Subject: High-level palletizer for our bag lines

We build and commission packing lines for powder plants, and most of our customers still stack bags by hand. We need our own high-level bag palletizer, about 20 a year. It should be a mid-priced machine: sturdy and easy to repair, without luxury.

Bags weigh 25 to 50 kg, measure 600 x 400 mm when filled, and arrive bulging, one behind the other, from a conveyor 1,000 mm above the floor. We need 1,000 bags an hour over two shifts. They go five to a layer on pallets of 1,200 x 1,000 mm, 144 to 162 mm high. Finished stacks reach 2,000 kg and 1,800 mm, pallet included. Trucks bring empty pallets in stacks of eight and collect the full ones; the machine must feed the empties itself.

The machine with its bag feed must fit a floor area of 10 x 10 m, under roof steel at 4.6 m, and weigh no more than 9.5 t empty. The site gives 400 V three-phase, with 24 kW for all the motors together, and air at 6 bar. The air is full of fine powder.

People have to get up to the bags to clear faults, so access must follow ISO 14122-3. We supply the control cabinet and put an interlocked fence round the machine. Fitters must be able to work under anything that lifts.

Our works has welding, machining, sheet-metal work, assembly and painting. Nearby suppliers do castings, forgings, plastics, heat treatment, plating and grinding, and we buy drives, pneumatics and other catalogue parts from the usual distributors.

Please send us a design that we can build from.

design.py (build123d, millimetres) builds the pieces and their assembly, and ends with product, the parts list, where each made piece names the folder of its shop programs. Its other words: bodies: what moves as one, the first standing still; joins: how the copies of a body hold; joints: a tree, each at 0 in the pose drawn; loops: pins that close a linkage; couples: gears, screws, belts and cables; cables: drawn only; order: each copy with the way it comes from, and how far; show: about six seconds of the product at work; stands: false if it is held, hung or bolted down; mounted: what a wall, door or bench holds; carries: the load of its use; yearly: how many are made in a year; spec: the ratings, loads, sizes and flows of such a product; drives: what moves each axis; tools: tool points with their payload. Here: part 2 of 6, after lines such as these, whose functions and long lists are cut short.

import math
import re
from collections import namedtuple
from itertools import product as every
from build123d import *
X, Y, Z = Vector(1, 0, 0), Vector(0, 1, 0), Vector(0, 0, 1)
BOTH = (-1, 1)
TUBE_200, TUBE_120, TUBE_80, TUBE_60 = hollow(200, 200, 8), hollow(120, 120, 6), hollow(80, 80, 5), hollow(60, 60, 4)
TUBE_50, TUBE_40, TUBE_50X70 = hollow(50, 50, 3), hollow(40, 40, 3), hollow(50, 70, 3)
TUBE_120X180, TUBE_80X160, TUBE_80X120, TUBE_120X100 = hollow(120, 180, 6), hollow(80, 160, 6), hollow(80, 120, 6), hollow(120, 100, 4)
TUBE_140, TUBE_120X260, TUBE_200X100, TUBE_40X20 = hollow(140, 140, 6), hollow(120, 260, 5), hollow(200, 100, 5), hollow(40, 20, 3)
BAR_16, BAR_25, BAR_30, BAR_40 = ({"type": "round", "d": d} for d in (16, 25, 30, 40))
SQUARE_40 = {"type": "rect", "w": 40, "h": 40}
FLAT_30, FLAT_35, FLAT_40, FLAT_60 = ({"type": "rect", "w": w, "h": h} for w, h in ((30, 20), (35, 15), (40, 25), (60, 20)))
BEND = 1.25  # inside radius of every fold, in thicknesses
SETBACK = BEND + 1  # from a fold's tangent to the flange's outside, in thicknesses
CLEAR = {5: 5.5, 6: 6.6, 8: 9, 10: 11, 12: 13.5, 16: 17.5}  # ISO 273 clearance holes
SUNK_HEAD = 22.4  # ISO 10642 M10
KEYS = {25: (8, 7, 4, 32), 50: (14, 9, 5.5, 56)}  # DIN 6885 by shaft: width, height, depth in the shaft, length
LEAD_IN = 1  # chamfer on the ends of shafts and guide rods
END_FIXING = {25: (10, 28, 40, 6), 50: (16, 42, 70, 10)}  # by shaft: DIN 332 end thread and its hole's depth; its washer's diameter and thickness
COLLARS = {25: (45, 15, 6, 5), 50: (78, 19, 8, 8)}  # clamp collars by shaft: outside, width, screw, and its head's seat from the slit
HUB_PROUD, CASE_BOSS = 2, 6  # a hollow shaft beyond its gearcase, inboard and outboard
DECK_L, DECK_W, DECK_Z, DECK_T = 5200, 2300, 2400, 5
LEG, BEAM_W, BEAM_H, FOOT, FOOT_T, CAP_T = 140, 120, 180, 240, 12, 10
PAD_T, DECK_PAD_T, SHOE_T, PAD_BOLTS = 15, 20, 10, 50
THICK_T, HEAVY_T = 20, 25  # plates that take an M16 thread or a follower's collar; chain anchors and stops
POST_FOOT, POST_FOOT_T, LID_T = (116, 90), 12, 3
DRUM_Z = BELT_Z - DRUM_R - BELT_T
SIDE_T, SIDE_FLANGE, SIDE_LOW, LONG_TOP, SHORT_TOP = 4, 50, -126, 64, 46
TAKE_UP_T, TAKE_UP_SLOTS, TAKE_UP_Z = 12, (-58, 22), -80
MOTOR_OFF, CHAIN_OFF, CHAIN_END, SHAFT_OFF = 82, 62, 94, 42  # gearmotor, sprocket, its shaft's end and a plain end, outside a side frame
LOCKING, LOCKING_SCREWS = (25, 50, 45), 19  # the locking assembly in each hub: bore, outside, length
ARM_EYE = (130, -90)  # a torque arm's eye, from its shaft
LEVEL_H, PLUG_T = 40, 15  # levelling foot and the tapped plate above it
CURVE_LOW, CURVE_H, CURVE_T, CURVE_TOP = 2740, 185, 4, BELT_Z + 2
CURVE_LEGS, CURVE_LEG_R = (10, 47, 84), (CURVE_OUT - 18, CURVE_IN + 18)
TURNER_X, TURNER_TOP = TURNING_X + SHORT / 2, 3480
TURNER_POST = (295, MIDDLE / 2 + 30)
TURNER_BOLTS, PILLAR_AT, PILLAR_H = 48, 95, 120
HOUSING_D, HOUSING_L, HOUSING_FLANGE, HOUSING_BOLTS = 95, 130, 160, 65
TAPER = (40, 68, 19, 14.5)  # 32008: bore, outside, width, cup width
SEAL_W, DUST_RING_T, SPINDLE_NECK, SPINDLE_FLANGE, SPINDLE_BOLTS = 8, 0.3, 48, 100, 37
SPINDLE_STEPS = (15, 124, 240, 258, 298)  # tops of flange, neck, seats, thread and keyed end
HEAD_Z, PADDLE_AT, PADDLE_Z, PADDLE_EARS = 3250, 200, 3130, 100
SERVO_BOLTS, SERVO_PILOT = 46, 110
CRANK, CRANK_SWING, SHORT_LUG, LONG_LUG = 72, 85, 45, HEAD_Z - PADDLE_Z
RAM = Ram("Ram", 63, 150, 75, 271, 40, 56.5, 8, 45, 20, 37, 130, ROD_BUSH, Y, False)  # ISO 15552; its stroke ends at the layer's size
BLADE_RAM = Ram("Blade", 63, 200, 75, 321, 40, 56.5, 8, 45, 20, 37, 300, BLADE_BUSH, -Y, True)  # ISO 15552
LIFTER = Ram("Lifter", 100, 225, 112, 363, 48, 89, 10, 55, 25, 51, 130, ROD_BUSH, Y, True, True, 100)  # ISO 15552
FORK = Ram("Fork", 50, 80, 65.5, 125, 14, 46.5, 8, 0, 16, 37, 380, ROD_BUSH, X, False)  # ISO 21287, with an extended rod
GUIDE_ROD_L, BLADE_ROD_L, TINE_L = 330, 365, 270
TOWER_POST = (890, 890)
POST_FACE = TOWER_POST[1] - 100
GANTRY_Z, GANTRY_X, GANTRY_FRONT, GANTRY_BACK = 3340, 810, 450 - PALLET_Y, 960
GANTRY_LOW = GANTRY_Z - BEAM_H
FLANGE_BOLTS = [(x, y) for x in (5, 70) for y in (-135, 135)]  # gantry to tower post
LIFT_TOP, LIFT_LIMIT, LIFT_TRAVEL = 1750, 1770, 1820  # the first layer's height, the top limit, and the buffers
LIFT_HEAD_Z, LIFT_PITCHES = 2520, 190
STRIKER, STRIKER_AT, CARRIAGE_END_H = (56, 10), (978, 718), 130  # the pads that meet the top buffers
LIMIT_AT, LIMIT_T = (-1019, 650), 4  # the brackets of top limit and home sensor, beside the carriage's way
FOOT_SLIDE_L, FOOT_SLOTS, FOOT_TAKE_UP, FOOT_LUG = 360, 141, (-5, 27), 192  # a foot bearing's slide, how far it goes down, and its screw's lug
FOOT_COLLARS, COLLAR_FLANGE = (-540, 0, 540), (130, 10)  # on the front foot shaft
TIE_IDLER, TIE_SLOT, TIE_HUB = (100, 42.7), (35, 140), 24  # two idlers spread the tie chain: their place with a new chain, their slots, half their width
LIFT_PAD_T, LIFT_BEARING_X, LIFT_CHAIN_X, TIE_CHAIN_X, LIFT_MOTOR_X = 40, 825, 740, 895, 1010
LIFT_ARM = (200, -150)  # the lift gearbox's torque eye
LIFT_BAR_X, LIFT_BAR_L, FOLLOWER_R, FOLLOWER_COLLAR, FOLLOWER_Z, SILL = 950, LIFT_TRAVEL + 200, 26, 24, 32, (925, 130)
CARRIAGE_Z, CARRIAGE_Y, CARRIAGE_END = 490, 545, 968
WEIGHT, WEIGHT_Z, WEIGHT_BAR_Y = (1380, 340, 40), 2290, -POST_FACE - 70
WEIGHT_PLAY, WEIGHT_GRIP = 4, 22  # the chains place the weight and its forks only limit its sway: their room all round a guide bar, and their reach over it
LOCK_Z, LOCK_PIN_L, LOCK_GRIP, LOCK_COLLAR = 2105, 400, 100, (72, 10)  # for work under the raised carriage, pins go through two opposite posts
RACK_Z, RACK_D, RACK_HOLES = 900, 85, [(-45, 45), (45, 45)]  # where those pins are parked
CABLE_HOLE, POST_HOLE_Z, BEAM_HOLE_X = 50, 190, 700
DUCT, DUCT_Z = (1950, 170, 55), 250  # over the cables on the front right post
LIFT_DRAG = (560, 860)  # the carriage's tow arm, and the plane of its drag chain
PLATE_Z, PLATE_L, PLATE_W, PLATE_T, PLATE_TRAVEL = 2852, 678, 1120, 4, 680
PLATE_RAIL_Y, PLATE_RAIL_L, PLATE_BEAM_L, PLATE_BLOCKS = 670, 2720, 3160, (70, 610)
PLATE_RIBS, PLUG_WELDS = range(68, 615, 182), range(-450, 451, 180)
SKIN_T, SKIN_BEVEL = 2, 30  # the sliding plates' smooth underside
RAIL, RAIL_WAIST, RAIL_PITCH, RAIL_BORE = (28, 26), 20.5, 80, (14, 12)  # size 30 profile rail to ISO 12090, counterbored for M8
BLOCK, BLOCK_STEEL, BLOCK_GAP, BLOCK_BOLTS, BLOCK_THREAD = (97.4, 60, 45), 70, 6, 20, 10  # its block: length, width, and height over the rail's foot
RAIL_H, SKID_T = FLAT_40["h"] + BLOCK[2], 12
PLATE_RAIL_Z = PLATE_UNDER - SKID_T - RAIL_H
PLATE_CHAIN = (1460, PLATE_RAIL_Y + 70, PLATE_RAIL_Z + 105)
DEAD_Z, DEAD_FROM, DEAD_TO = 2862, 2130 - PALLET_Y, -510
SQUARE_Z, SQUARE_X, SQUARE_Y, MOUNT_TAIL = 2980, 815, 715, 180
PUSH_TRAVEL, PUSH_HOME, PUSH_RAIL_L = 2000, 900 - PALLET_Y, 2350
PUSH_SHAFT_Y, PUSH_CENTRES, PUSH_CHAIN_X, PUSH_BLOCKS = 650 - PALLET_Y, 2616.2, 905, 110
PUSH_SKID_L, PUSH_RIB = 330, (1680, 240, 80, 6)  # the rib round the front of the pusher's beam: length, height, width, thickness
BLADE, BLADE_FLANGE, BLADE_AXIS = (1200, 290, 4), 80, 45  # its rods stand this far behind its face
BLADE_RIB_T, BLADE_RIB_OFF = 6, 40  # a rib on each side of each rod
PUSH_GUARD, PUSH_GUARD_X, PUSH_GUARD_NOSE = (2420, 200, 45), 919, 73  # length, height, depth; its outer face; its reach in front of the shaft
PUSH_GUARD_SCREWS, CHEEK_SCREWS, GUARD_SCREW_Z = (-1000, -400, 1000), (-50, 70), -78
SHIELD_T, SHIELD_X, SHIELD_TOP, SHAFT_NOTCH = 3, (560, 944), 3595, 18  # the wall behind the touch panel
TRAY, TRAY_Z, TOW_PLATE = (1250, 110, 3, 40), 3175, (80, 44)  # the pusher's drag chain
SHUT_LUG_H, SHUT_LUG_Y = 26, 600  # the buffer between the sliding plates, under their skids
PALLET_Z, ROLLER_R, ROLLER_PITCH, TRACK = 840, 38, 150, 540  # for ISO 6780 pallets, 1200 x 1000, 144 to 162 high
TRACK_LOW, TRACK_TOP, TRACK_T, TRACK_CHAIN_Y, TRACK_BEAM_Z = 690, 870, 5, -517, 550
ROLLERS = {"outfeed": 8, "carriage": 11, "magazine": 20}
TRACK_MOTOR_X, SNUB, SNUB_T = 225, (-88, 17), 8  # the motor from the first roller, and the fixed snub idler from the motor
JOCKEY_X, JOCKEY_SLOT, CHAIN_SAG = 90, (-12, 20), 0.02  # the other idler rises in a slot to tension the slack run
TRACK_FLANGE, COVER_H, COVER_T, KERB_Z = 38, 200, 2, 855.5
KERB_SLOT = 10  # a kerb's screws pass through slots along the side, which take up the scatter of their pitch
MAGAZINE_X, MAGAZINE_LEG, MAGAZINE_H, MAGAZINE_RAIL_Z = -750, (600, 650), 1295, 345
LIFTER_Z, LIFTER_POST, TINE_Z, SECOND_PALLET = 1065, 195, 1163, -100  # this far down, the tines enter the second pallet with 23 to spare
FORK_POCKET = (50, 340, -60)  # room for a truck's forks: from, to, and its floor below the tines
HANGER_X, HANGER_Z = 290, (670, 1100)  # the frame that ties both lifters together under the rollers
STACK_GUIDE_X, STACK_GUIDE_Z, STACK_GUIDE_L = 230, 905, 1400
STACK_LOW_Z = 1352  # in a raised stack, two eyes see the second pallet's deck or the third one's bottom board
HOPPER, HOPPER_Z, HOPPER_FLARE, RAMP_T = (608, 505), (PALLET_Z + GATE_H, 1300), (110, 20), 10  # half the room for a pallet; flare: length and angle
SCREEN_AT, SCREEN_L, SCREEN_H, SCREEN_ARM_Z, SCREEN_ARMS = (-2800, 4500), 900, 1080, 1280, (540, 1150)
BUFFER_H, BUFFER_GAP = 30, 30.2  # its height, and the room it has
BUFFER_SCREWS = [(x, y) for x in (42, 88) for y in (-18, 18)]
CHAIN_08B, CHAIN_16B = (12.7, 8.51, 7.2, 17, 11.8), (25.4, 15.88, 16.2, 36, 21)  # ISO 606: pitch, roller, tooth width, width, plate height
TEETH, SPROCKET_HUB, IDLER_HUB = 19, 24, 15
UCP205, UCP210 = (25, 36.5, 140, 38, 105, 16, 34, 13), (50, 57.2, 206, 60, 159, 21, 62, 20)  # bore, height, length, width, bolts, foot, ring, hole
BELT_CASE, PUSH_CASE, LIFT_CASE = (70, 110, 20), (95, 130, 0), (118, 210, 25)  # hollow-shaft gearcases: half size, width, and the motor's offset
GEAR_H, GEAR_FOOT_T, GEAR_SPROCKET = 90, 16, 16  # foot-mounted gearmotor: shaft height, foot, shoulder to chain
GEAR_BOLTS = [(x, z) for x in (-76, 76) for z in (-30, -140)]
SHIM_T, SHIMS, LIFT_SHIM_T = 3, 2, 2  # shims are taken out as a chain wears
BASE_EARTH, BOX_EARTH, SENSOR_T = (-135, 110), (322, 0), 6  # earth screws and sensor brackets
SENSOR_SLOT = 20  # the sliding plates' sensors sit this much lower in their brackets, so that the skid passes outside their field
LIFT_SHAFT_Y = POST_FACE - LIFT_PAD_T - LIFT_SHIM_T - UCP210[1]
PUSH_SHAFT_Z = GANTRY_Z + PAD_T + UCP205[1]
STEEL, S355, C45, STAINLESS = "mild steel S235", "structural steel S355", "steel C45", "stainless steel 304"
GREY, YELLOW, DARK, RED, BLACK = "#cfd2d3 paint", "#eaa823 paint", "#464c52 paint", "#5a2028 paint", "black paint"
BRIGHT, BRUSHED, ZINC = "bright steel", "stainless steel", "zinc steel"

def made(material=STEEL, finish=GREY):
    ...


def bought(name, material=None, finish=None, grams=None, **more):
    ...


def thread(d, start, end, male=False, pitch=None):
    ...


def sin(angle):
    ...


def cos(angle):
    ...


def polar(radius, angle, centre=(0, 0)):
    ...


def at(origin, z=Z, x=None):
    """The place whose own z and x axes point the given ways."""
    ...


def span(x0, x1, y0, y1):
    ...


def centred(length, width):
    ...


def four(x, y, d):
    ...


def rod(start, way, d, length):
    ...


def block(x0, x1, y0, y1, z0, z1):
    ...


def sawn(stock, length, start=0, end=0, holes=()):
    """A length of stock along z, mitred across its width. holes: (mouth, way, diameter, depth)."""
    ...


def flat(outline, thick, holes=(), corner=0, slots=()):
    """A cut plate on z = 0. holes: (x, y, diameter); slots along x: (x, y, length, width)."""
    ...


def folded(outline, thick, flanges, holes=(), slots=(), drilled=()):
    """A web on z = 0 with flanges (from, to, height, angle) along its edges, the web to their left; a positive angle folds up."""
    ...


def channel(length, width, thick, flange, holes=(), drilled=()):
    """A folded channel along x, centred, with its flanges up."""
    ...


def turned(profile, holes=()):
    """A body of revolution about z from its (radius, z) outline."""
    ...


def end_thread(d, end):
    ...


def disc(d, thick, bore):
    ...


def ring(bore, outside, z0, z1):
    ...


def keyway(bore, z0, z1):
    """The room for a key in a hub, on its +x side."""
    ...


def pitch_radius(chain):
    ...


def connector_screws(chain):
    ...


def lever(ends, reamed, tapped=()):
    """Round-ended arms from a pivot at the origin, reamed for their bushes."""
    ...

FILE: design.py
@made()
def make_curve_leg():
    return sawn(TUBE_50, CURVE_LOW - LEVEL_H - 2 * PLUG_T)


CURVE_BAY = (CURVE_LEGS[1] - CURVE_LEGS[0]) / 2


def curve_tie(radius):
    return sawn(TUBE_50X70, 2 * radius * sin(CURVE_BAY) - 50 / cos(CURVE_BAY), -CURVE_BAY, CURVE_BAY)


@made()
def make_outer_curve_tie():
    return curve_tie(CURVE_LEG_R[0])


@made()
def make_inner_curve_tie():
    return curve_tie(CURVE_LEG_R[1])


@made()
def make_curve_rung():
    return sawn(TUBE_50, CURVE_LEG_R[0] - CURVE_LEG_R[1] - 50)


@made()
def make_motor_riser():
    return sawn(TUBE_50, 160)


# ---------------------------------------------------------------- turner

TURNER_BASE = DRUM_Z + SHORT_TOP
CRANK_END = polar(CRANK, 90 - CRANK_SWING / 2)  # of a shut paddle


@made()
def make_turner_foot():
    return flat(centred(130, 60), SHOE_T, [(s * TURNER_BOLTS, 0, CLEAR[10]) for s in BOTH], 4)


@made()
def make_turner_post():
    return sawn(TUBE_60, TURNER_TOP - TURNER_BASE - SHOE_T - LID_T)


@made()
def make_tube_lid():
    return flat(centred(60, 60), LID_T, corner=6)


@made()
def make_turner_beam():
    return sawn(TUBE_60, 2 * TURNER_POST[1] - 60)


@made()
def make_turner_rail():
    return sawn(TUBE_60, 2 * TURNER_POST[0] - 60)


@made()
def make_turner_knee():
    return sawn(TUBE_50, 60, 45, -45)


@made()
def make_turner_table():
    return flat(centred(300, 300), PAD_T, [(0, 0, HOUSING_D + 0.5), *[(*polar(HOUSING_BOLTS, 90 * k), 10) for k in range(4)]], 8)


@made(finish=DARK)
def make_servo_pillar():
    return sawn(BAR_30, PILLAR_H, holes=[((0, 0, PILLAR_H), -Z, 10, 25)])


@made(finish=DARK)
def make_servo_plate():
    return flat(centred(230, 230), PAD_T, [(0, 0, SERVO_PILOT + 0.4), *four(PILLAR_AT, PILLAR_AT, CLEAR[10]), *four(SERVO_BOLTS, SERVO_BOLTS, CLEAR[8])], 12)


HOUSING_SEAT = SEAL_W + 4 + TAPER[2]  # depth of the lower bore
HOUSING_OUTSIDE = [(HOUSING_D / 2 - 1, 0), (HOUSING_D / 2, 1), (HOUSING_D / 2, HOUSING_L - 15), (HOUSING_FLANGE / 2, HOUSING_L - 15), (HOUSING_FLANGE / 2, HOUSING_L - 1), (HOUSING_FLANGE / 2 - 1, HOUSING_L)]
CONE_FIT, SLIDING_FIT, CUP_FIT = TAPER[0] + 0.02, TAPER[0] - 0.02, TAPER[1] + 0.02  # 32008 bearings: lower cone m5; upper cone g6, so that the nut can set it; cups H7
HOUSING_INSIDE = [(CUP_FIT / 2 + 1, HOUSING_L), (CUP_FIT / 2, HOUSING_L - 1), (CUP_FIT / 2, HOUSING_L - TAPER[2]), (30, HOUSING_L - TAPER[2]),
                  (30, HOUSING_SEAT), (CUP_FIT / 2, HOUSING_SEAT), (CUP_FIT / 2, 1), (CUP_FIT / 2 + 1, 0)]


@made(C45, "blackened steel")
def make_spindle_housing():
    return turned(HOUSING_OUTSIDE + HOUSING_INSIDE, [((*polar(HOUSING_BOLTS, 90 * k), HOUSING_L), -Z, CLEAR[10], 15) for k in range(4)])


def spindle_outline():
    flange, neck, seat, screw, end = SPINDLE_STEPS
    return [(SPINDLE_FLANGE / 2 - 1, 0), (SPINDLE_FLANGE / 2, 1), (SPINDLE_FLANGE / 2, flange), (SPINDLE_NECK / 2, flange), (SPINDLE_NECK / 2, neck - 2), (SPINDLE_NECK / 2 - 1, neck),
            (CONE_FIT / 2, neck), (CONE_FIT / 2, neck + TAPER[2]), (SLIDING_FIT / 2, neck + TAPER[2] + 1), (SLIDING_FIT / 2, seat - 1),
            (TAPER[0] / 2, seat), (TAPER[0] / 2, screw - 1), (TAPER[0] / 2 - 1, screw), (12.5, screw), (12.5, end - 1), (11.5, end)]


@made(C45, BRIGHT)
def make_spindle():
    # M40 x 1.5 for a KM8 nut
    width, _, depth, long = KEYS[25]
    blank = turned([(0, 0), *spindle_outline(), (0, SPINDLE_STEPS[-1])], [((*polar(SPINDLE_BOLTS, 45 + 90 * k), 0), Z, 10, SPINDLE_STEPS[0]) for k in range(4)])
    with BuildPart() as spindle:
        add(blank)
        with BuildSketch(Plane.YZ.offset(12.5 - depth)):
            with Locations((0, SPINDLE_STEPS[-1] - 20)):
                SlotOverall(long, width, rotation=90)
        extrude(amount=depth, mode=Mode.SUBTRACT)
    return spindle.part


@made()
def make_turner_head():
    return flat(centred(270, 2 * PADDLE_AT + 60), PAD_T, [(*polar(SPINDLE_BOLTS, 45 + 90 * k), CLEAR[10]) for k in range(4)], 10)


@made(STAINLESS, BRUSHED)
def make_paddle():
    a, b, c, d = span(-195, 195, -240, -45)
    return folded([a, b, c, d], 4, [(b, c, 50, 20), (d, a, 50, 20)])


@made()
def make_paddle_arm():
    return lever([(0, -200)], [])


@made()
def make_paddle_crank():
    return lever([(0, -200), CRANK_END], [], [CRANK_END])


# ---------------------------------------------------------------- guided rams

YOKE_SCREWS = (-RAM.guides, 0, RAM.guides)


def bush_screws(ram):
    return [(s * ram.guides + x, y) for s in BOTH for x, y, _ in four(ram.bush.bolts, ram.bush.bolts, 0)]


def ram_holes(ram):
    middle = [(0, 0, max(ram.collar, ram.rod + 1) + 0.5), *four(ram.bolts / 2, ram.bolts / 2, CLEAR[ram.screw])]
    return middle + [(s * ram.guides, 0, ram.bush.outside + 0.4) for s in BOTH] + [(*spot, ram.bush.screw) for spot in bush_screws(ram)]


@made()
def make_ram_mount():
    return flat(span(-175, 175, -55, MOUNT_TAIL), PAD_T, ram_holes(RAM), 5)


@made()
def make_blade_mount():
    return flat(span(-BLADE_RAM.guides - 55, BLADE_RAM.guides + 55, -55, MOUNT_TAIL), PAD_T, ram_holes(BLADE_RAM), 5)


@made()
def make_lifter_mount():
    return flat(centred(2 * LIFTER_POST + 50, 124), PAD_T, ram_holes(LIFTER) + [(s * LIFTER_POST, 0, CLEAR[12]) for s in BOTH], 5)


def pocketed(half, low, high):
    """An upright outline with two pockets from above for a truck's forks."""
    near, far, floor = FORK_POCKET
    right = [(half, low), (half, high), (far, high), (far, floor), (near, floor), (near, high)]
    return right + [(-x, y) for x, y in reversed(right)]


@made()
def make_fork_mount():
    return flat(pocketed(FORK.guides + 40, LIFTER_Z - PAD_T - TINE_Z, 40), PAD_T, ram_holes(FORK), 8)


def guide_rod(stock, length, screw, depth):
    r = stock["d"] / 2
    return turned([(0, 0), (r - LEAD_IN, 0), (r, LEAD_IN), (r, length - LEAD_IN), (r - LEAD_IN, length), (0, length)], [((0, 0, length), -Z, screw, depth)])


@made("hardened shaft steel", "chrome")
def make_guide_rod():
    return guide_rod(BAR_25, GUIDE_ROD_L, 10, 25)


@made("hardened shaft steel", "chrome")
def make_tine():
    return guide_rod(BAR_25, TINE_L, 10, 25)


@made("hardened shaft steel", "chrome")
def make_blade_guide_rod():
    return guide_rod(BAR_40, BLADE_ROD_L, 16, 36)


def yoke_plate(ram, outline):
    blank = flat(outline, PAD_T, corner=5)
    with BuildPart() as yoke:
        add(blank)
        with Locations([(k * ram.guides, 0, PAD_T) for k in (-1, 0, 1)]):
            CounterSinkHole(CLEAR[10] / 2, SUNK_HEAD / 2, counter_sink_angle=90)
    return yoke.part


@made()
def make_yoke():
    return yoke_plate(RAM, centred(2 * RAM.guides + 50, 50))


@made()
def make_fork_yoke():
    return yoke_plate(FORK, pocketed(FORK.guides + 25, FORK_POCKET[2] - 50, 25))


BLADE_SCREWS = [(k * BLADE_RAM.guides, CLEAR[16 if k else 10]) for k in (-1, 0, 1)]


@made()
def make_blade_yoke():
    return flat(centred(2 * (BLADE_RAM.guides + BLADE_RIB_OFF + 15), 60), PAD_T, [(x, 0, d) for x, d in BLADE_SCREWS], 5)


@made(STAINLESS, BRUSHED)
def make_squaring_plate():
    return channel(960, 230, 4, 35, [(x, 0, 26) for x in YOKE_SCREWS])


# ---------------------------------------------------------------- tower and lift

LIFT_R = pitch_radius(CHAIN_16B)
CHAIN_R = pitch_radius(CHAIN_08B)
TOWER_GAP = 2 * TOWER_POST[0] - 200
PLATE_STOP = 2 + PLATE_L + PLATE_TRAVEL + BUFFER_GAP


def rail_screws(length):
    """Along a profile rail, from its middle."""
    count = math.ceil(length / RAIL_PITCH)
    return [RAIL_PITCH * (k - (count - 1) / 2) for k in range(count)]


def rail_seat(length):
    # bright flat, stitch welded to its beam; the rail is shimmed true on it
    return sawn(FLAT_40, length, holes=[((0, FLAT_40["h"] / 2, length / 2 + x), -Y, 8, FLAT_40["h"]) for x in rail_screws(length)])


@made()
def make_plate_rail_seat():
    return rail_seat(PLATE_RAIL_L)


@made()
def make_pusher_rail_seat():
    return rail_seat(PUSH_RAIL_L)


def tower_post(holes=()):
    lock = [((0, s * 100, LOCK_Z - FOOT_T), -Y * s, BAR_30["d"] + 1, 9) for s in BOTH]
    return sawn(TUBE_200, GANTRY_LOW - PAD_T - THICK_T - FOOT_T, holes=[*lock, *holes])


@made()
def make_tower_post():
    return tower_post()


@made()
def make_cable_post():
    return tower_post([((0, -100, POST_HOLE_Z - FOOT_T), Y, CABLE_HOLE, 9)])


@made()
def make_cable_duct():
    return channel(*DUCT[:2], COVER_T, DUCT[2])


@made(S355, BRIGHT)
def make_lock_pin():
    return sawn(BAR_30, LOCK_PIN_L)


@made(finish=BRIGHT)
def make_lock_collar():
    return disc(*LOCK_COLLAR, BAR_30["d"] + 0.2)


@made()
def make_pin_rack():
    return flat(span(-85, 85, 0, RACK_D), PAD_T, [(*spot, BAR_30["d"] + 1) for spot in RACK_HOLES], 5)


@made()
def make_tower_foot():
    return flat(span(-105, 105, -105, 165), FOOT_T, [(s * 70, 135, 18) for s in BOTH], 5)


@made()
def make_tower_cap():
    return flat(centred(210, 330), THICK_T, [(x, y, 16) for x, y in FLANGE_BOLTS], 8)


@made()
def make_tower_beam():
    return sawn(TUBE_120, TOWER_GAP)


@made()
def make_cable_beam():
    return sawn(TUBE_120, TOWER_GAP, holes=[((-BEAM_W / 2, 0, TOWER_GAP / 2 + BEAM_HOLE_X), X, CABLE_HOLE, 7)])


@made()
def make_tower_sill():
    return sawn(TUBE_80, 2 * POST_FACE - LIFT_PAD_T - SHOE_T)


@made()
def make_sill_flange():
    return flat(centred(210, 100), SHOE_T, [(s * UCP210[4] / 2, 0, CLEAR[16]) for s in BOTH], 5)


@made()
def make_plate_rail_beam():
    taps = [(s * (PLATE_STOP + x), y, 6) for s, (x, y) in every(BOTH, BUFFER_SCREWS)]
    return sawn(TUBE_80X160, PLATE_BEAM_L, holes=[((40, POST_FACE - 80 - PLATE_RAIL_Y - y, PLATE_BEAM_L / 2 + x), -X, d, 7) for x, y, d in taps])


@made()
def make_lift_bearing_pad():
    return flat(centred(210, 60), LIFT_PAD_T, [(s * UCP210[4] / 2, 0, 16) for s in BOTH], 5)


@made(STAINLESS, BRUSHED)
def make_lift_bearing_shim():
    return flat(centred(210, 60), LIFT_SHIM_T, [(s * UCP210[4] / 2, 0, CLEAR[16]) for s in BOTH], 5)


FOOT_CLAMPS = [s * FOOT_SLOTS - sum(FOOT_TAKE_UP) / 2 for s in BOTH]  # up from a foot shaft


@made()
def make_foot_slide_base():
    return flat(span(-FOOT_SLIDE_L / 2 - FOOT_TAKE_UP[1], FOOT_LUG + 22, -30, 30), LIFT_PAD_T - THICK_T, [(x, 0, 16) for x in FOOT_CLAMPS], 5)


@made()
def make_foot_slide():
    # it carries a foot bearing; the tension screw pushes it down, and two bolts clamp it
    slots = [(s * FOOT_SLOTS, 0, FOOT_TAKE_UP[1] - FOOT_TAKE_UP[0] + CLEAR[16], CLEAR[16]) for s in BOTH]
    return flat(centred(FOOT_SLIDE_L, 60), THICK_T, [(s * UCP210[4] / 2, 0, 16) for s in BOTH], 5, slots)


TIE_PLATE_X, TIE_BEARER_Y, TIE_BEARER_Z = TIE_CHAIN_X + TIE_HUB, POST_FACE - 160 - DECK_PAD_T - SHOE_T, PLATE_RAIL_Z - 40
TIE_BEARER_X = TIE_PLATE_X + TAKE_UP_T + 30


@made()
def make_tie_bearer():
    return sawn(TUBE_60, 2 * TIE_BEARER_Y)


@made()
def make_tie_idler_plate():
    # x points up; one idler rises and the other sinks, which also levels the carriage from front to rear
    (low, high), half = TIE_SLOT, TIE_IDLER[0] + 50
    slots = [(s * (low + high) / 2, s * TIE_IDLER[0], high - low + CLEAR[16], CLEAR[16]) for s in BOTH]
    return flat(span(-high - 30, TIE_BEARER_Z - LIFT_HEAD_Z + 20, -half, half), TAKE_UP_T, corner=8, slots=slots)


@made()
def make_lift_torque_pad():
    return flat(centred(90, 90), LIFT_MOTOR_X - TOWER_POST[0] - 100, [(0, 0, 16)], 5)


@made(S355, BRIGHT)
def make_lift_guide_bar():
    return sawn(SQUARE_40, LIFT_BAR_L)


@made(S355, BRIGHT)
def make_weight_guide_bar():
    return sawn(FLAT_30, LIFT_TRAVEL + WEIGHT[1] + 50)


LIFT_END = LIFT_BEARING_X + 35
LIFT_BUFFER_Z = CARRIAGE_Z - 60 - BUFFER_GAP
LIFT_BAR_TOP = CARRIAGE_Z + LIFT_TRAVEL + CARRIAGE_END_H / 2 + STRIKER[1] + BUFFER_GAP


@made()
def make_buffer_post():
    return sawn(TUBE_40, LIFT_BUFFER_Z - PLUG_T - SILL[1] - 40)

@made()
def make_buffer_bracket():
    return flat(span(-22, 22, FOOT_T - RAIL_H - SKID_T / 2, 25), HEAVY_T, [(0, 0, 10)])


@made()
def make_buffer_foot():
    return flat(span(0, 100, -30, 30), FOOT_T, [(*spot, CLEAR[6]) for spot in BUFFER_SCREWS], 4)


@made()
def make_buffer_lug():
    return flat(span(-25, 25, -200, 25), HEAVY_T, [(0, 0, 10)], 5)


@made()
def make_lift_stop():
    return flat(span(-45, 25, STRIKER_AT[1] - POST_FACE, 25), LIFT_PAD_T, [(0, 0, 10)])


@made()
def make_striker_pad():
    return flat(centred(STRIKER[0], STRIKER[0]), STRIKER[1], corner=5)


@made()
def make_limit_bracket():
    a, b, c, d = span(-25, POST_FACE + 60 - LIMIT_AT[1], -40, 40)
    return folded([a, b, c, d], LIMIT_T, [(b, c, -LIMIT_AT[0] - TOWER_POST[0] - 100, 90)], [(0, 0, 18.5)])


@made()
def make_carriage_beam():
    return sawn(TUBE_80X120, 2 * CARRIAGE_END)


@made()
def make_carriage_tie():
    return sawn(TUBE_80X120, 2 * CARRIAGE_Y - 80)


@made()
def make_tow_arm():
    return sawn(TUBE_40, LIFT_DRAG[1] + TOW_PLATE[0] / 2 - CARRIAGE_Y - 40)


@made()
def make_tow_plate():
    # it anchors one end of a drag chain, whose lines pass through the slot
    return flat(centred(*TOW_PLATE), SENSOR_T, slots=[(0, 0, 60, 24)])


FOLLOWER_Y, FOLLOWER_X = POST_FACE - 40 - FOLLOWER_R - 0.1, LIFT_BAR_X - 20 - FOLLOWER_R - 0.1


@made()
def make_carriage_end():
    return flat(span(CARRIAGE_Y - 45, FOLLOWER_Y + 24, -CARRIAGE_END_H / 2, CARRIAGE_END_H / 2), THICK_T, [(FOLLOWER_Y, FOLLOWER_Z, FOLLOWER_COLLAR)], 5)


@made()
def make_follower_web():
    return flat(span(CARRIAGE_Y + 40, POST_FACE - 42 - THICK_T, -28, 28), PAD_T)


@made()
def make_follower_plate():
    return flat(span(LIFT_END + 2, FOLLOWER_X + 23, -28, 28), THICK_T, [(FOLLOWER_X, 0, FOLLOWER_COLLAR)])


JAW = (CHAIN_16B[4] / 2 + 1.5, CHAIN_16B[3] / 2 + 2)  # half the room for a lift chain
WEIGHT_BAR_EDGE, WEIGHT_BAR = TOWER_GAP / 2 - FLAT_30["w"], WEIGHT_BAR_Y + LIFT_SHAFT_Y + LIFT_R
WEIGHT_END, NOTCH_FLOOR, NOTCH_HALF = WEIGHT_BAR_EDGE + WEIGHT_GRIP, WEIGHT_BAR_EDGE - WEIGHT_PLAY, FLAT_30["h"] / 2 + WEIGHT_PLAY
WEIGHT_NOTCH = [(x, WEIGHT_BAR + y) for x, y in ((WEIGHT_END, -NOTCH_HALF - HEAVY_T), (WEIGHT_END, -NOTCH_HALF), (NOTCH_FLOOR, -NOTCH_HALF), (NOTCH_FLOOR, NOTCH_HALF), (WEIGHT_END, NOTCH_HALF))]


def lift_anchor(reach):
    """A jaw round a chain that runs along z at the origin, open toward +y, on a stem that reaches along -x. It rests on the chain's connector."""
    half, deep = JAW
    outline = [(-reach, -deep - 45), (half + 14, -deep - 45), (half + 14, deep), (half, deep), (half, -deep), (-half, -deep), (-half, deep)]
    outline += [(-half - 14, deep), (-half - 14, -deep - 4), (-reach, -deep - 4)] if reach > LIFT_R else [(-reach, deep)]
    return flat(outline, HEAVY_T, [(x, y, CLEAR[d]) for x, y, d in connector_screws(CHAIN_16B)])


@made()
def make_front_lift_anchor():
    return lift_anchor(LIFT_SHAFT_Y - LIFT_R - CARRIAGE_Y - 40)


@made()
def make_rear_lift_anchor():
    return lift_anchor(LIFT_SHAFT_Y + LIFT_R - CARRIAGE_Y - 40)


@made()
def make_anchor_rib():
    return flat([(0, 0), (145, 0), (145, 15), (0, 65)], PAD_T)


@made(finish=DARK)
def make_weight_slab():
    return flat(centred(*WEIGHT[:2]), WEIGHT[2])


@made(finish=DARK)
def make_half_weight_slab():
    return flat(centred(WEIGHT[0], WEIGHT[1] / 2), WEIGHT[2])


@made(finish=DARK)
def make_weight_carrier():
    # each end rests on a chain's connector and slides on a guide bar
    half, root, tip = JAW[0], LIFT_CHAIN_X - JAW[1], LIFT_CHAIN_X + JAW[1]
    right = [*WEIGHT_NOTCH, (WEIGHT_END, -half), (root, -half), (root, half), (tip, half), (tip, 46)]
    holes = [(s * (LIFT_CHAIN_X + y), x, CLEAR[d]) for s in BOTH for x, y, d in connector_screws(CHAIN_16B)]
    return flat(right + [(-x, y) for x, y in reversed(right)], HEAVY_T, holes)


@made(finish=DARK)
def make_weight_shoe():
    return flat([(WEIGHT_END - 180, WEIGHT_NOTCH[0][1]), *WEIGHT_NOTCH, (WEIGHT_END, -WEIGHT[2]), (WEIGHT_END - 180, -WEIGHT[2])], THICK_T)


@made(STAINLESS, BRUSHED)
def make_dead_plate():
    return flat(span(-700, 700, DEAD_FROM, DEAD_TO), PLATE_T, corner=5)


@made()
def make_dead_plate_bearer():
    return sawn(TUBE_60, -TOWER_POST[1] - BEAM_W / 2 - DEAD_FROM - 20)


@made(STAINLESS, BRUSHED)
def make_sliding_plate():
    return flat(span(2, 2 + PLATE_L, -PLATE_W / 2, PLATE_W / 2), PLATE_T, corner=5)


@made(STAINLESS, BRUSHED)
def make_plate_rib():
    return sawn(TUBE_40X20, PLATE_W + 80)


@made(STAINLESS, BRUSHED)
def make_plate_skin():
    # each layer is pressed flat against it; its bevels rise to the top sheet, and its plug welds are ground flush
    a, b, c, d = span(PLATE_RIBS[0] - 24, PLATE_RIBS[-1] + 24, 2 - PLATE_W / 2, PLATE_W / 2 - 2)
    bevel = (TUBE_40X20["h"] - BEND * SKIN_T * (1 - cos(SKIN_BEVEL))) / sin(SKIN_BEVEL) + SETBACK * SKIN_T
    return folded([a, b, c, d], SKIN_T, [(b, c, bevel, SKIN_BEVEL), (d, a, bevel, SKIN_BEVEL)], [(x, y, 9) for x, y in every(PLATE_RIBS, PLUG_WELDS)])


@made(STAINLESS, BRUSHED)
def make_plate_skid():
    return flat(span(2, 2 + PLATE_L, -110, 40), SKID_T, [(x + u, v, d) for x in PLATE_BLOCKS for u, v, d in four(BLOCK_BOLTS, BLOCK_BOLTS, CLEAR[8])], 5)


@made(STAINLESS, BRUSHED)
def make_shut_lug():
    return flat(span(-22, 22, -22, SHUT_LUG_H), PAD_T, [(0, 0, 10)])


def chain_finger(height, seat, edge):
    """An upright plate that holds an 08B chain's connector at x = 0 and that height. It stands on a skid, whose top is at seat and ends at -edge."""
    half, deep, low, high = CHAIN_08B[4] / 2 + 1, CHAIN_08B[3] / 2 + 1, min(seat, height - 20), max(seat + 35, height + 20)
    outline = [(-edge - 50, seat), *[(-edge, seat), (-edge, low)] * (low < seat), (deep, low), (deep, height - half), (-deep, height - half), (-deep, height + half), (deep, height + half), (deep, high),
               *[(-edge, high)] * (high > seat + 35), (-edge, seat + 35), (-edge - 50, seat + 15)]
    return flat(outline, PAD_T, [(y, height + x, CLEAR[d]) for x, y, d in connector_screws(CHAIN_08B)])


PLATE_SKID = (PLATE_RAIL_Z + RAIL_H + SKID_T - PLATE_CHAIN[2], PLATE_CHAIN[1] - PLATE_RAIL_Y - 40)


@made(STAINLESS, BRUSHED)
def make_upper_chain_finger():
    return chain_finger(CHAIN_R, *PLATE_SKID)


@made(STAINLESS, BRUSHED)
def make_lower_chain_finger():
    return chain_finger(-CHAIN_R, *PLATE_SKID)


@made()
def make_idler_lug():
    return flat(span(-35, 35, -105, 30), THICK_T, [(0, 0, 16)], 6)


# ---------------------------------------------------------------- gantry and pusher

PUSH_RAIL_Y = PUSH_HOME + PUSH_TRAVEL / 2
PUSH_MOTOR_X = GANTRY_X + BEAM_W / 2 + MOTOR_OFF - SIDE_T
PUSH_STOP = PUSH_HOME + PUSH_TRAVEL + PUSH_SKID_L / 2 + BUFFER_GAP
SHIELD_Y = PUSH_SHAFT_Y - PUSH_GUARD_NOSE - 2


@made()
def make_gantry_beam():
    taps = [(PUSH_STOP + x, y, 6) for x, y in BUFFER_SCREWS]
    cheek = [((s * BEAM_W / 2, PUSH_SHAFT_Z + GUARD_SCREW_Z - GANTRY_Z + BEAM_H / 2, PUSH_SHAFT_Y + y - GANTRY_FRONT), -X * s, 6, 7) for s, y in every(BOTH, CHEEK_SCREWS)]
    return sawn(TUBE_120X180, GANTRY_BACK - GANTRY_FRONT, holes=cheek + [((y, BEAM_H / 2, x - GANTRY_FRONT), -Y, d, 7) for x, y, d in taps])


@made()
def make_gantry_tie():
    return sawn(TUBE_120X180, 2 * GANTRY_X - BEAM_W)


@made()
def make_gantry_lid():
    return flat(centred(BEAM_W, BEAM_H), 4, corner=9)


@made()
def make_gantry_post():
    return sawn(TUBE_120, GANTRY_LOW - DECK_Z - DECK_T - DECK_PAD_T - 2 * SHOE_T)


@made()
def make_gantry_foot():
    return flat(centred(140, 220), SHOE_T, [(0, s * 88, CLEAR[12]) for s in BOTH], 5)


@made()
def make_gantry_pad():
    return flat(centred(140, 220), DECK_PAD_T, [(0, s * 88, 12) for s in BOTH], 5)


@made()
def make_gantry_capital():
    return flat(centred(160, 160), SHOE_T, corner=5)


@made()
def make_gantry_flange():
    return flat(span(-150, 105, -165, 165), PAD_T, [(x, y, CLEAR[16]) for x, y in FLANGE_BOLTS], 8)


@made()
def make_pusher_bearing_pad():
    return flat(centred(144, 50), PAD_T, [(s * UCP205[4] / 2, 0, 10) for s in BOTH], 4)


@made(finish=DARK)
def make_pusher_guard():
    # on the right its notch lets it draw off backward past the gearbox; turned end for end, its hole takes the shaft's left end
    length, height, depth = PUSH_GUARD
    a, b, c, d = centred(length, height - 2 * SETBACK * COVER_T)
    root = length / 2 - PUSH_GUARD_NOSE - SHAFT_NOTCH
    notch = [(length / 2, -SHAFT_NOTCH), (root, -SHAFT_NOTCH), (root, SHAFT_NOTCH), (length / 2, SHAFT_NOTCH)]
    holes = [(PUSH_GUARD_NOSE - length / 2, 0, 32), *[(x, GUARD_SCREW_Z, CLEAR[6]) for x in PUSH_GUARD_SCREWS]]
    return folded([a, b, *notch, c, d], COVER_T, [(a, b, depth, 90), (c, d, depth, 90)], holes)


@made()
def make_pusher_guard_boss():
    length = PUSH_GUARD_X - COVER_T - GANTRY_X - BEAM_W / 2
    return sawn(BAR_25, length, holes=[((0, 0, length), -Z, 6, 18)])


@made(finish=DARK)
def make_guard_cheek():
    # it shuts the guard's inner side round the drive sprocket
    a, b, c, d = span(-PUSH_GUARD_NOSE, 110, -PUSH_GUARD[1] / 2, PUSH_GUARD[1] / 2)
    return flat([a, (-14, a[1]), (-14, 14), (14, 14), (14, a[1]), b, c, d], SHIELD_T, [(x, GUARD_SCREW_Z, CLEAR[6]) for x in CHEEK_SCREWS], 3)


@made()
def make_guard_end():
    return flat(span(GANTRY_X + BEAM_W / 2, PUSH_GUARD_X, -PUSH_GUARD[1] / 2, PUSH_GUARD[1] / 2), SHIELD_T, corner=3)


@made()
def make_panel_shield():
    # it shuts the right guard's front, and stands between the touch panel and the pusher's buffers
    (left, right), edge, low = SHIELD_X, GANTRY_X + BEAM_W / 2, PUSH_SHAFT_Z - PUSH_GUARD[1] / 2 - GANTRY_Z
    return flat([(left, 0), (edge, 0), (edge, low), (right, low), (right, SHIELD_TOP - GANTRY_Z), (left, SHIELD_TOP - GANTRY_Z)], SHIELD_T, corner=5)


@made()
def make_drag_tray():
    return channel(*TRAY)


@made()
def make_pusher_beam():
    return sawn(TUBE_120X260, 2 * GANTRY_X + 80)


@made()
def make_pusher_rib():
    length, height, width, thick = PUSH_RIB
    right = [(length / 2 - width, height / 2 - width), (length / 2 - width, -height / 2), (length / 2, -height / 2), (length / 2, height / 2)]
    return flat(right + [(-x, y) for x, y in reversed(right)], thick, corner=5)


@made()
def make_pusher_lid():
    return flat(centred(TUBE_120X260["w"], TUBE_120X260["h"]), LID_T, corner=TUBE_120X260["r"])


@made()
def make_pusher_skid():
    return flat(centred(110, PUSH_SKID_L), SKID_T, [(u, s * PUSH_BLOCKS + v, d) for s in BOTH for u, v, d in four(BLOCK_BOLTS, BLOCK_BOLTS, CLEAR[8])], 5)


@made()
def make_pusher_finger():
    return chain_finger(CHAIN_R, GANTRY_Z + RAIL_H + SKID_T - PUSH_SHAFT_Z, PUSH_CHAIN_X - GANTRY_X - 55)


@made(STAINLESS, BRUSHED)
def make_pusher_blade():
    return channel(*BLADE, BLADE_FLANGE, drilled=[((x, BLADE[1] / 2, BLADE_AXIS), -Y, d, BLADE[2]) for x, d in BLADE_SCREWS])


@made(STAINLESS, BRUSHED)
def make_blade_rib():
    half, deep = BLADE[1] / 2 - BLADE[2], BLADE_FLANGE - BLADE[2]
    return flat([(8, -half), (deep, -half), (deep, half), (8, half), (0, half - 8), (0, 8 - half)], BLADE_RIB_T)


# ---------------------------------------------------------------- pallet conveyors and magazine

def roller_places(count):
    return [ROLLER_PITCH * (k - (count - 1) / 2) for k in range(count)]


def track_side(count):
    a, b, c, d = span(5 - count * ROLLER_PITCH / 2, count * ROLLER_PITCH / 2 - 5, SETBACK * TRACK_T, TRACK_TOP - TRACK_LOW)
    holes = [(x, PALLET_Z - ROLLER_R - TRACK_LOW, CLEAR[10]) for x in roller_places(count)]
    slots = [(x, KERB_Z - TRACK_LOW, KERB_SLOT, CLEAR[6]) for x in kerb_screws(count)]
    return folded([a, b, c, d], TRACK_T, [(a, b, TRACK_FLANGE, 90)], holes, slots)


@made()
def make_outfeed_side():
    return track_side(ROLLERS["outfeed"])


@made()
def make_carriage_side():
    return track_side(ROLLERS["carriage"])


@made()
def make_magazine_side():
    return track_side(ROLLERS["magazine"])


def kerb_screws(count):
    gaps = round(count / 4)
    return [(count - 1) * ROLLER_PITCH * (k / gaps - 0.5) for k in range(gaps + 1)]


def kerb(count):
    """It steers the pallet, and holds the chain down on the rollers' sprockets."""
    length = count * ROLLER_PITCH - 50
    return sawn(FLAT_35, length, 45, -45, [((-FLAT_35["w"] / 2, 0, length / 2 + x), X, 6, 18) for x in kerb_screws(count)])


@made(finish=BRIGHT)
def make_outfeed_kerb():
    return kerb(ROLLERS["outfeed"])


@made(finish=BRIGHT)
def make_carriage_kerb():
    return kerb(ROLLERS["carriage"])


@made(finish=BRIGHT)
def make_magazine_kerb():
    return kerb(ROLLERS["magazine"])


@made()
def make_pallet_stop():
    return sawn(TUBE_60, 2 * TRACK + 40)


@made()
def make_snub_plate():
    # x points up; its two idlers wrap the chain round the motor's sprocket
    low, high = JOCKEY_SLOT
    return flat(span(-50, 95, -118, 125), SNUB_T, [(0, 0, 64), (SNUB[1], SNUB[0], CLEAR[16])], 5, [((low + high) / 2, JOCKEY_X, high - low + CLEAR[16], CLEAR[16])])


def cover_screws(count):
    return [(x + ROLLER_PITCH / 2, PALLET_Z - TRACK_LOW) for x in roller_places(count)[:-1:min(9, count - 2)]]


def track_cover(count):
    """It hides the axle bolts on the operator's side."""
    a, b, c, d = span(5 - count * ROLLER_PITCH / 2, count * ROLLER_PITCH / 2 - 5, 0, COVER_H - SETBACK * COVER_T)
    return folded([a, b, c, d], COVER_T, [(c, d, TRACK_FLANGE - TRACK_T - SENSOR_T, -90)], [(*spot, CLEAR[6]) for spot in cover_screws(count)])


@made()
def make_carriage_cover():
    return track_cover(ROLLERS["carriage"])


@made()
def make_magazine_cover():
    return track_cover(ROLLERS["magazine"])


@made()
def make_cover_boss():
    return sawn(BAR_25, TRACK_FLANGE - TRACK_T, holes=[((0, 0, TRACK_FLANGE - TRACK_T), -Z, 6, 18)])


@made()
def make_track_leg():
    return sawn(TUBE_60, TRACK_LOW - SHOE_T - LID_T)


@made()
def make_track_stub():
    return sawn(TUBE_60, TRACK_LOW - TRACK_BEAM_Z)


@made()
def make_track_tie():
    return sawn(TUBE_60, 2 * TRACK - 20)


@made()
def make_stack_guide():
    # a truck sets the stack against it; an eye looks through both its walls
    return sawn(TUBE_200X100, STACK_GUIDE_L, holes=[((0, s * TUBE_200X100["h"] / 2, STACK_LOW_Z - STACK_GUIDE_Z), -Y * s, 30, 6) for s in BOTH])


@made()
def make_stack_guide_lid():
    return flat(centred(TUBE_200X100["w"], TUBE_200X100["h"]), LID_T, corner=TUBE_200X100["r"])


@made()
def make_hopper_wall():
    # the lowest pallet runs out under it
    half = MAGAZINE_LEG[1] - 40
    a, b, c, d = span(-half, half, HOPPER_Z[0] + SETBACK * SIDE_T, HOPPER_Z[1])
    return folded([a, b, c, d], SIDE_T, [(a, b, 32, 90), (c, d, *HOPPER_FLARE)])


@made()
def make_hopper_ramp():
    # it steers a stack's rear corner down to the kerb's inner face
    (length, angle), low, back = HOPPER_FLARE, TRACK_TOP + 5, MAGAZINE_LEG[1]
    y, z = polar(length, 90 - angle, (HOPPER[1], HOPPER_Z[1]))
    return flat([(HOPPER[1], low), (back, low), (back, MAGAZINE_H), (y + 20, z), (y, z), (HOPPER[1], HOPPER_Z[1])], RAMP_T, corner=5)


@made()
def make_guide_bearer():
    return sawn(TUBE_80, 2 * MAGAZINE_LEG[0] - 80)


@made()
def make_magazine_leg():
    return sawn(TUBE_80, MAGAZINE_H - SHOE_T - LID_T)


@made()
def make_magazine_foot():
    return flat(centred(160, 160), SHOE_T, four(60, 60, CLEAR[12]), 5)


@made()
def make_magazine_lid():
    return flat(centred(80, 80), LID_T, corner=7.5)


@made()
def make_magazine_rail():
    return sawn(TUBE_80X120, 2 * MAGAZINE_LEG[0] - 80)


@made()
def make_magazine_tie():
    return sawn(TUBE_80X120, 2 * MAGAZINE_LEG[1] - 80)


LIFTER_MOUNT_Z = LIFTER_Z - LIFTER.stroke - LIFTER.out - PAD_T


@made()
def make_lifter_post():
    return sawn(TUBE_50, LIFTER_MOUNT_Z - PLUG_T - MAGAZINE_RAIL_Z - 60)


@made()
def make_lifter_hanger():
    return sawn(TUBE_50, HANGER_Z[1] - HANGER_Z[0] - PLUG_T)


@made()
def make_lifter_tie():
    half, thick = MAGAZINE_LEG[1], FLAT_60["h"]
    return sawn(FLAT_60, 2 * (half + 25), holes=[((0, thick / 2, half + 25 + s * half), -Y, CLEAR[12], thick) for s in BOTH])


# ---------------------------------------------------------------- rear screen and brackets

BOX = (600, 280, 120)
BOX_BOLTS, PANEL_BOLTS, STOP_BOLTS, VALVE_BOLTS = (BOX[0] / 2 + 15, 100), (50, 50), (0, 55), (190, 0)


@made()
def make_screen_post():
    return sawn(TUBE_50, SCREEN_ARM_Z - 40 - SHOE_T)


@made()
def make_screen_rail():
    return sawn(TUBE_50, SCREEN_L - 50)


@made(finish="#8d9092 paint")
def make_screen_sheet():
    return flat(span(0, SCREEN_L, 40, SCREEN_H), 3)


@made()
def make_screen_arm():
    return sawn(TUBE_80, SCREEN_ARMS[0], 0, 45)


@made()
def make_screen_return():
    return sawn(TUBE_80, SCREEN_ARMS[1], 0, 45)


@made()
def make_box_plate():
    return flat(span(-BOX[0] / 2 - 40, BOX[0] / 2 + 40, -170, 150), 8, [*four(*BOX_BOLTS, 6), (*BOX_EARTH, 6)], 5)


@made()
def make_valve_plate():
    return flat(span(-215, 215, -170, 60), 8, [(s * VALVE_BOLTS[0], 0, 6) for s in BOTH], 5)


@made()
def make_panel_bracket():
    return flat(span(-80, 140, -130, 80), 8, four(*PANEL_BOLTS, CLEAR[6]), 5)


@made()
def make_stop_bracket():
    return flat(centred(80, 140), 8, [(0, s * STOP_BOLTS[1], 6) for s in BOTH], 5)


@made()
def make_sensor_bracket():
    blank = flat(span(-20, 20, -60, 20), SENSOR_T, corner=3)
    with BuildPart() as bracket:
        add(blank)
        with BuildSketch():
            SlotCenterPoint((0, -SENSOR_SLOT / 2), (0, 0), 18.5)
        extrude(amount=SENSOR_T, mode=Mode.SUBTRACT)
    return bracket.part


# ---------------------------------------------------------------- bought: motors

def motor(d, length, box_side):
    """A finned three-phase motor along z with fan cowl; its terminal box faces that angle."""
    with BuildPart() as body:
        with BuildSketch():
            Circle(d / 2)
        extrude(amount=18)
        with BuildSketch(Plane.XY.offset(18)):
            Polygon(*[polar(d / 2 - deep, 18 * k + turn) for k in range(20) for deep, turn in ((11, -3), (1, -1.5), (1, 1.5), (11, 3))], align=None)
        extrude(amount=d - 18)
        with BuildSketch(Plane.XY.offset(d)):
            Circle(d / 2)
        extrude(amount=length - d)
        chamfer(body.edges().group_by(Axis.Z)[-1], d / 10)
        with BuildSketch(Plane.XY.offset(length)):
            with GridLocations(d / 9, 1, 5, 1):
                Rectangle(d / 18, d / 2)  # air inlet
        extrude(amount=-4, mode=Mode.SUBTRACT)
        box = Plane((*polar(d / 2 - 20, box_side), d / 2 + 9), Z, (*polar(1, box_side), 0))
        for z, deep, less in ((0, 48, 0), (48, 2, 3), (50, 12, 0)):  # terminal box, seam and lid
            with BuildSketch(box.offset(z)):
                RectangleRounded(0.6 * d - less, 0.55 * d - less, 8)
            extrude(amount=deep)
        with BuildSketch(box.offset(62)):
            Rectangle(0.35 * d, 0.25 * d)  # rating plate
            with GridLocations(0.6 * d - 18, 0.55 * d - 18, 2, 2):
                Circle(4)  # lid screws
        extrude(amount=1.5)
    return body.part


def gland(d, box_side, end):
    """Where the cable leaves a motor's terminal box, toward the fan (1) or the gearbox (-1)."""
    return at((*polar(d / 2 + 22, box_side), d / 2 + 9 + end * 0.3 * d), Z * end)


def motor_seat(size, width, lift):
    return at((size + 35, lift, width / 2), X, Y)


FOOT_DRIVE = at((0, 0, -170), -Z, X)


def shaft_gearmotor(size, width, lift, sleeve, d, length, eye, eye_d, box_side):
    """A right-angle gearcase round a hollow shaft along z, with its torque arm on z = 0 and its motor along x."""
    drive = motor_seat(size, width, lift) * motor(d, length, box_side)
    with BuildPart() as case:
        with BuildSketch():
            RectangleRounded(2 * size, 2 * size, 0.45 * size)
        extrude(amount=width)
        with BuildSketch(Plane.XY.offset(width)):
            Circle(0.8 * size)
            with PolarLocations(0.65 * size, 6):
                RegularPolygon(0.08 * size, 6, mode=Mode.SUBTRACT)
        extrude(amount=CASE_BOSS)
        with BuildSketch():
            SlotCenterPoint((eye[0] / 2, eye[1] / 2), eye, 3 * eye_d)
            with Locations(eye):
                Circle(eye_d / 2, mode=Mode.SUBTRACT)
        extrude(amount=12)
        add(rod((size - 20, lift, width / 2), X, 0.85 * width, 56))
        add(drive)
        add([rod((0, 0, 0), Z, sleeve + 0.1, width + CASE_BOSS), rod((0, 0, 15), Z, sleeve + 12.1, width - 30)], mode=Mode.SUBTRACT)
    return case.part


def hollow_shaft(bore, sleeve, width):
    start, end = -HUB_PROUD, width + CASE_BOSS
    blank = turned([(bore / 2, start), (sleeve / 2, start), (sleeve / 2, 15.05), (sleeve / 2 + 6, 15.05), (sleeve / 2 + 6, width - 15.05), (sleeve / 2, width - 15.05), (sleeve / 2, end), (bore / 2, end)])
    with BuildPart() as output:
        add(blank)
        add(keyway(bore, start, end), mode=Mode.SUBTRACT)
    return output.part


BELT_MOTOR = "geared motor, helical-bevel, 0.75 kW 400 V 1.9 A, 8.9:1, 158 rpm, 42 N m, hollow shaft 25, with rubber-bushed torque arm"
PUSH_MOTOR = "geared motor, helical-bevel, with brake and encoder, 1.5 kW 400 V 3.5 A, 7.1:1, 200 rpm, 67 N m, hollow shaft 25, with rubber-bushed torque arm"
LIFT_MOTOR = "geared motor, helical-bevel, with 110 N m spring brake and encoder, 7.5 kW 400 V 15 A, 40:1, 36 rpm, 1860 N m, hollow shaft 50, with rubber-bushed torque arm"
FOOT_GEARING = {"Slow": (11.8, 120, 113), "Plate": (8, 177, 78), "Curve": (5.7, 250, 55)}  # ratio, rpm, N m; the slow one drives inclines and pallet tracks
FOOT_MOTOR = {word: "geared motor, helical, with brake, 1.5 kW 400 V 3.5 A, {}:1, {} rpm, {} N m, foot mounted, keyed shaft 25".format(*data) for word, data in FOOT_GEARING.items()}
FOOT_MOTOR["Plate"] += ", with encoder"
SERVO = "servo motor 130 mm, 1.5 kW 400 V 5.4 A, with absolute encoder, brake and 25:1 planetary gearbox, keyed shaft 25"


@bought(BELT_MOTOR, "cast iron", DARK, 21000)
def make_belt_gearmotor():
    return shaft_gearmotor(*BELT_CASE, 42, 156, 290, ARM_EYE, CLEAR[12], 90)


@bought(BELT_MOTOR, C45, BRIGHT, 1200)
def make_belt_motor_output():
    return hollow_shaft(25, 42, 110)


@bought(PUSH_MOTOR, "cast iron", DARK, 42000)
def make_pusher_gearmotor():
    d, seam, seat = 165, 445, motor_seat(*PUSH_CASE) * Rot(0, 0, 150)
    blank, groove = shaft_gearmotor(*PUSH_CASE, 42, d, 590, (-140, 0), CLEAR[12], 150), seat * ring(d - 8, d + 2, seam, seam + 6)
    with BuildPart() as case:
        add(blank)
        add(groove, mode=Mode.SUBTRACT)
        for z, length, width, proud in ((seam - 150, 270, 70, 18), (seam + 60, 80, 60, 25)):  # the brake lead's cover, and the encoder's plug box
            with BuildSketch(Plane(seat * at((d / 2 - 20, 0, z), X, Z))):
                RectangleRounded(length, width, 8)
            extrude(amount=20 + proud)
    return case.part


@bought(PUSH_MOTOR, C45, BRIGHT, 1400)
def make_pusher_motor_output():
    return hollow_shaft(25, 42, 130)


@bought(LIFT_MOTOR, "cast iron", DARK, 138000)
def make_lift_gearmotor():
    return shaft_gearmotor(*LIFT_CASE, 75, 260, 540, (-LIFT_ARM[0], -LIFT_ARM[1]), CLEAR[16], 90)


@bought(LIFT_MOTOR, C45, BRIGHT, 7000)
def make_lift_motor_output():
    return hollow_shaft(50, 75, 210)


def footed_gearcase():
    drive = FOOT_DRIVE * motor(160, 280, 0)
    with BuildPart() as case:
        with BuildSketch():
            Circle(58)
            with Locations((0, -GEAR_H / 2)):
                Rectangle(112, GEAR_H)
            with Locations((0, GEAR_FOOT_T / 2 - GEAR_H)):
                Rectangle(180, GEAR_FOOT_T)
        extrude(amount=-170)
        add(drive)
        add([rod((x, -GEAR_H, z), Y, CLEAR[10], GEAR_FOOT_T) for x, z in GEAR_BOLTS], mode=Mode.SUBTRACT)
        add([rod((0, 0, 0), -Z, 30.1, 10), rod((0, 0, -10), -Z, 42.1, 60)], mode=Mode.SUBTRACT)
    return case.part


def output_shaft(length, key_from, tapped=False):
    """A gearbox's 25 mm output shaft with its key; z = 0 is the case's face."""
    blank = turned([(0, -69.95), (21, -69.95), (21, -10.05), (15, -10.05), (15, 0), (12.5, 0), (12.5, length - 1), (11.5, length), (0, length)])
    with BuildPart() as shaft:
        add(blank)
        add(block(0, 15.5, -4, 4, key_from, key_from + 32))
        if tapped:
            add(rod((0, 0, length), -Z, *END_FIXING[25][:2]), mode=Mode.SUBTRACT)
    return shaft.part


@bought(FOOT_MOTOR["Slow"], "cast iron", DARK, 30000)
def make_slow_gearmotor():
    return footed_gearcase()


@bought(FOOT_MOTOR["Slow"], C45, BRIGHT, 900)
def make_slow_motor_output():
    return output_shaft(46, 10)


@bought(FOOT_MOTOR["Plate"], "cast iron", DARK, 30000)
def make_plate_gearmotor():
    return footed_gearcase()


@bought(FOOT_MOTOR["Plate"], C45, BRIGHT, 900)
def make_plate_motor_output():
    return output_shaft(46, 10)


@bought(FOOT_MOTOR["Curve"], "cast iron", DARK, 30000)
def make_curve_gearmotor():
    return footed_gearcase()


@bought(FOOT_MOTOR["Curve"], C45, BRIGHT, 900, threads=end_thread(25, GEAR_SPROCKET + SPROCKET_HUB))
def make_curve_motor_output():
    return output_shaft(GEAR_SPROCKET + SPROCKET_HUB, 6, tapped=True)


@bought(SERVO, "aluminium", BLACK, 17000, threads=[thread(8, (x, y, 0), (x, y, -16)) for x, y, _ in four(SERVO_BOLTS, SERVO_BOLTS, 8)])
def make_servo():
    with BuildPart() as case:
        for z, length, side, corner in ((0, 30, 130, 12), (30, 130, 124, 55), (160, 70, 140, 12), (230, 170, 130, 22), (400, 50, 96, 30)):  # gearbox, adapter, motor, encoder
            with BuildSketch(Plane.XY.offset(-z)):
                RectangleRounded(side, side, corner)
            extrude(amount=-length)
        add([rod((0, 0, 0), Z, SERVO_PILOT, 5), rod((60, 0, -290), X, 40, 40), rod((45, 0, -425), X, 28, 35)])  # pilot, power and encoder sockets
        add([rod((x, y, 0), -Z, d, 16) for x, y, d in four(SERVO_BOLTS, SERVO_BOLTS, 8)], mode=Mode.SUBTRACT)
        add([rod((0, 0, 5), -Z, 30.1, 15), rod((0, 0, -10), -Z, 42.1, 60)], mode=Mode.SUBTRACT)
    return case.part


@bought(SERVO, C45, BRIGHT, 1000)
def make_servo_output():
    return output_shaft(62, 27)

@bought("Oldham coupling 68 x 75, clamp hubs, bores 25 with keyways, 160 N m, 320 peak, takes 1.2 mm and 2 degrees out of line", "aluminium", "anodised aluminium", 600)
def make_coupling():
    # its two hubs and the sliding disc between them are drawn as one
    blank, seams = ring(25, 68, 0, 75), [ring(62, 70, z, z + 1) for z in (29, 45)]
    with BuildPart() as sleeve:
        add(blank)
        add([keyway(25, 0, 75), *seams, *[block(-34, 0, -1, 1, z, z + 25) for z in (0, 50)]], mode=Mode.SUBTRACT)
    return sleeve.part


@bought("self-centring shaft clamp (locking assembly) for conveyor drums, 25 x 50 x 45, with six M6 screws, 800 N m", C45, BRIGHT, 480)
def make_locking_assembly():
    # its slit cones and their screws are drawn as one
    bore, outside, length = LOCKING
    blank = ring(bore, outside, 0, length)
    with BuildPart() as cones:
        add(blank)
        with BuildSketch(Plane.XY.offset(length)):
            with PolarLocations(LOCKING_SCREWS, 6):
                Circle(5)
                RegularPolygon(2.5, 6, major_radius=False, mode=Mode.SUBTRACT)
        extrude(amount=6)
    return cones.part


def collar_screw(bore, y):
    """A point on the screw that crosses a clamp collar's slit."""
    outside, width, _, _ = COLLARS[bore]
    return (-(bore + outside) / 4, y, width / 2)


def collar_thread(bore):
    return [thread(COLLARS[bore][2], collar_screw(bore, -1), collar_screw(bore, -0.3 * COLLARS[bore][0]))]


def clamp_collar(bore, keyed=False, flange=None):
    """Its slit lies on the -x side, opposite its keyway."""
    outside, width, screw, seat = COLLARS[bore]
    with BuildPart() as collar:
        add(rod((0, 0, 0), Z, outside, width))
        if flange:
            add(rod((0, 0, 0), -Z, *flange))
        Hole(bore / 2)
        add([block(-outside, 0, -1, 1, -width, width)] + [keyway(bore, -width, width)] * keyed, mode=Mode.SUBTRACT)
        for y, way, d in ((0, -Y, screw), (0, Y, CLEAR[screw]), (seat, Y, 1.75 * screw)):
            add(rod(collar_screw(bore, y), way, d, outside), mode=Mode.SUBTRACT)
    return collar.part


@bought("slit clamp collar 25 x 45 x 15, keyway 8", C45, "blackened steel", 115, threads=collar_thread(25))
def make_clamp_collar():
    return clamp_collar(25, keyed=True)


@bought("slit clamp collar 50 x 78 x 19, keyway 14", C45, "blackened steel", 380, threads=collar_thread(50))
def make_lift_collar():
    return clamp_collar(50, keyed=True)


@bought("slit clamp collar 50 x 78 x 19, with flange 130 x 10", C45, "steel", 1250, threads=collar_thread(50))
def make_flanged_collar():
    return clamp_collar(50, flange=COLLAR_FLANGE)


# ---------------------------------------------------------------- bought: bearings and guides

UCFL = "two-bolt flange ball bearing UCFL205, bore 25"
SMALL_BLOCK, LARGE_BLOCK = "pillow block ball bearing UCP205, bore 25", "pillow block ball bearing UCP210, bore 50"
TAPER_BEARING = "taper roller bearing 32008, 40 x 68 x 19"


def insert_seat(centre, way, rim):
    """The room for an insert's inner ring and its row of balls."""
    return [rod(Vector(centre) - way * 40, way, rim + 0.1, 80), rod(Vector(centre) - way * 5.05, way, rim + 8.1, 10.1)]
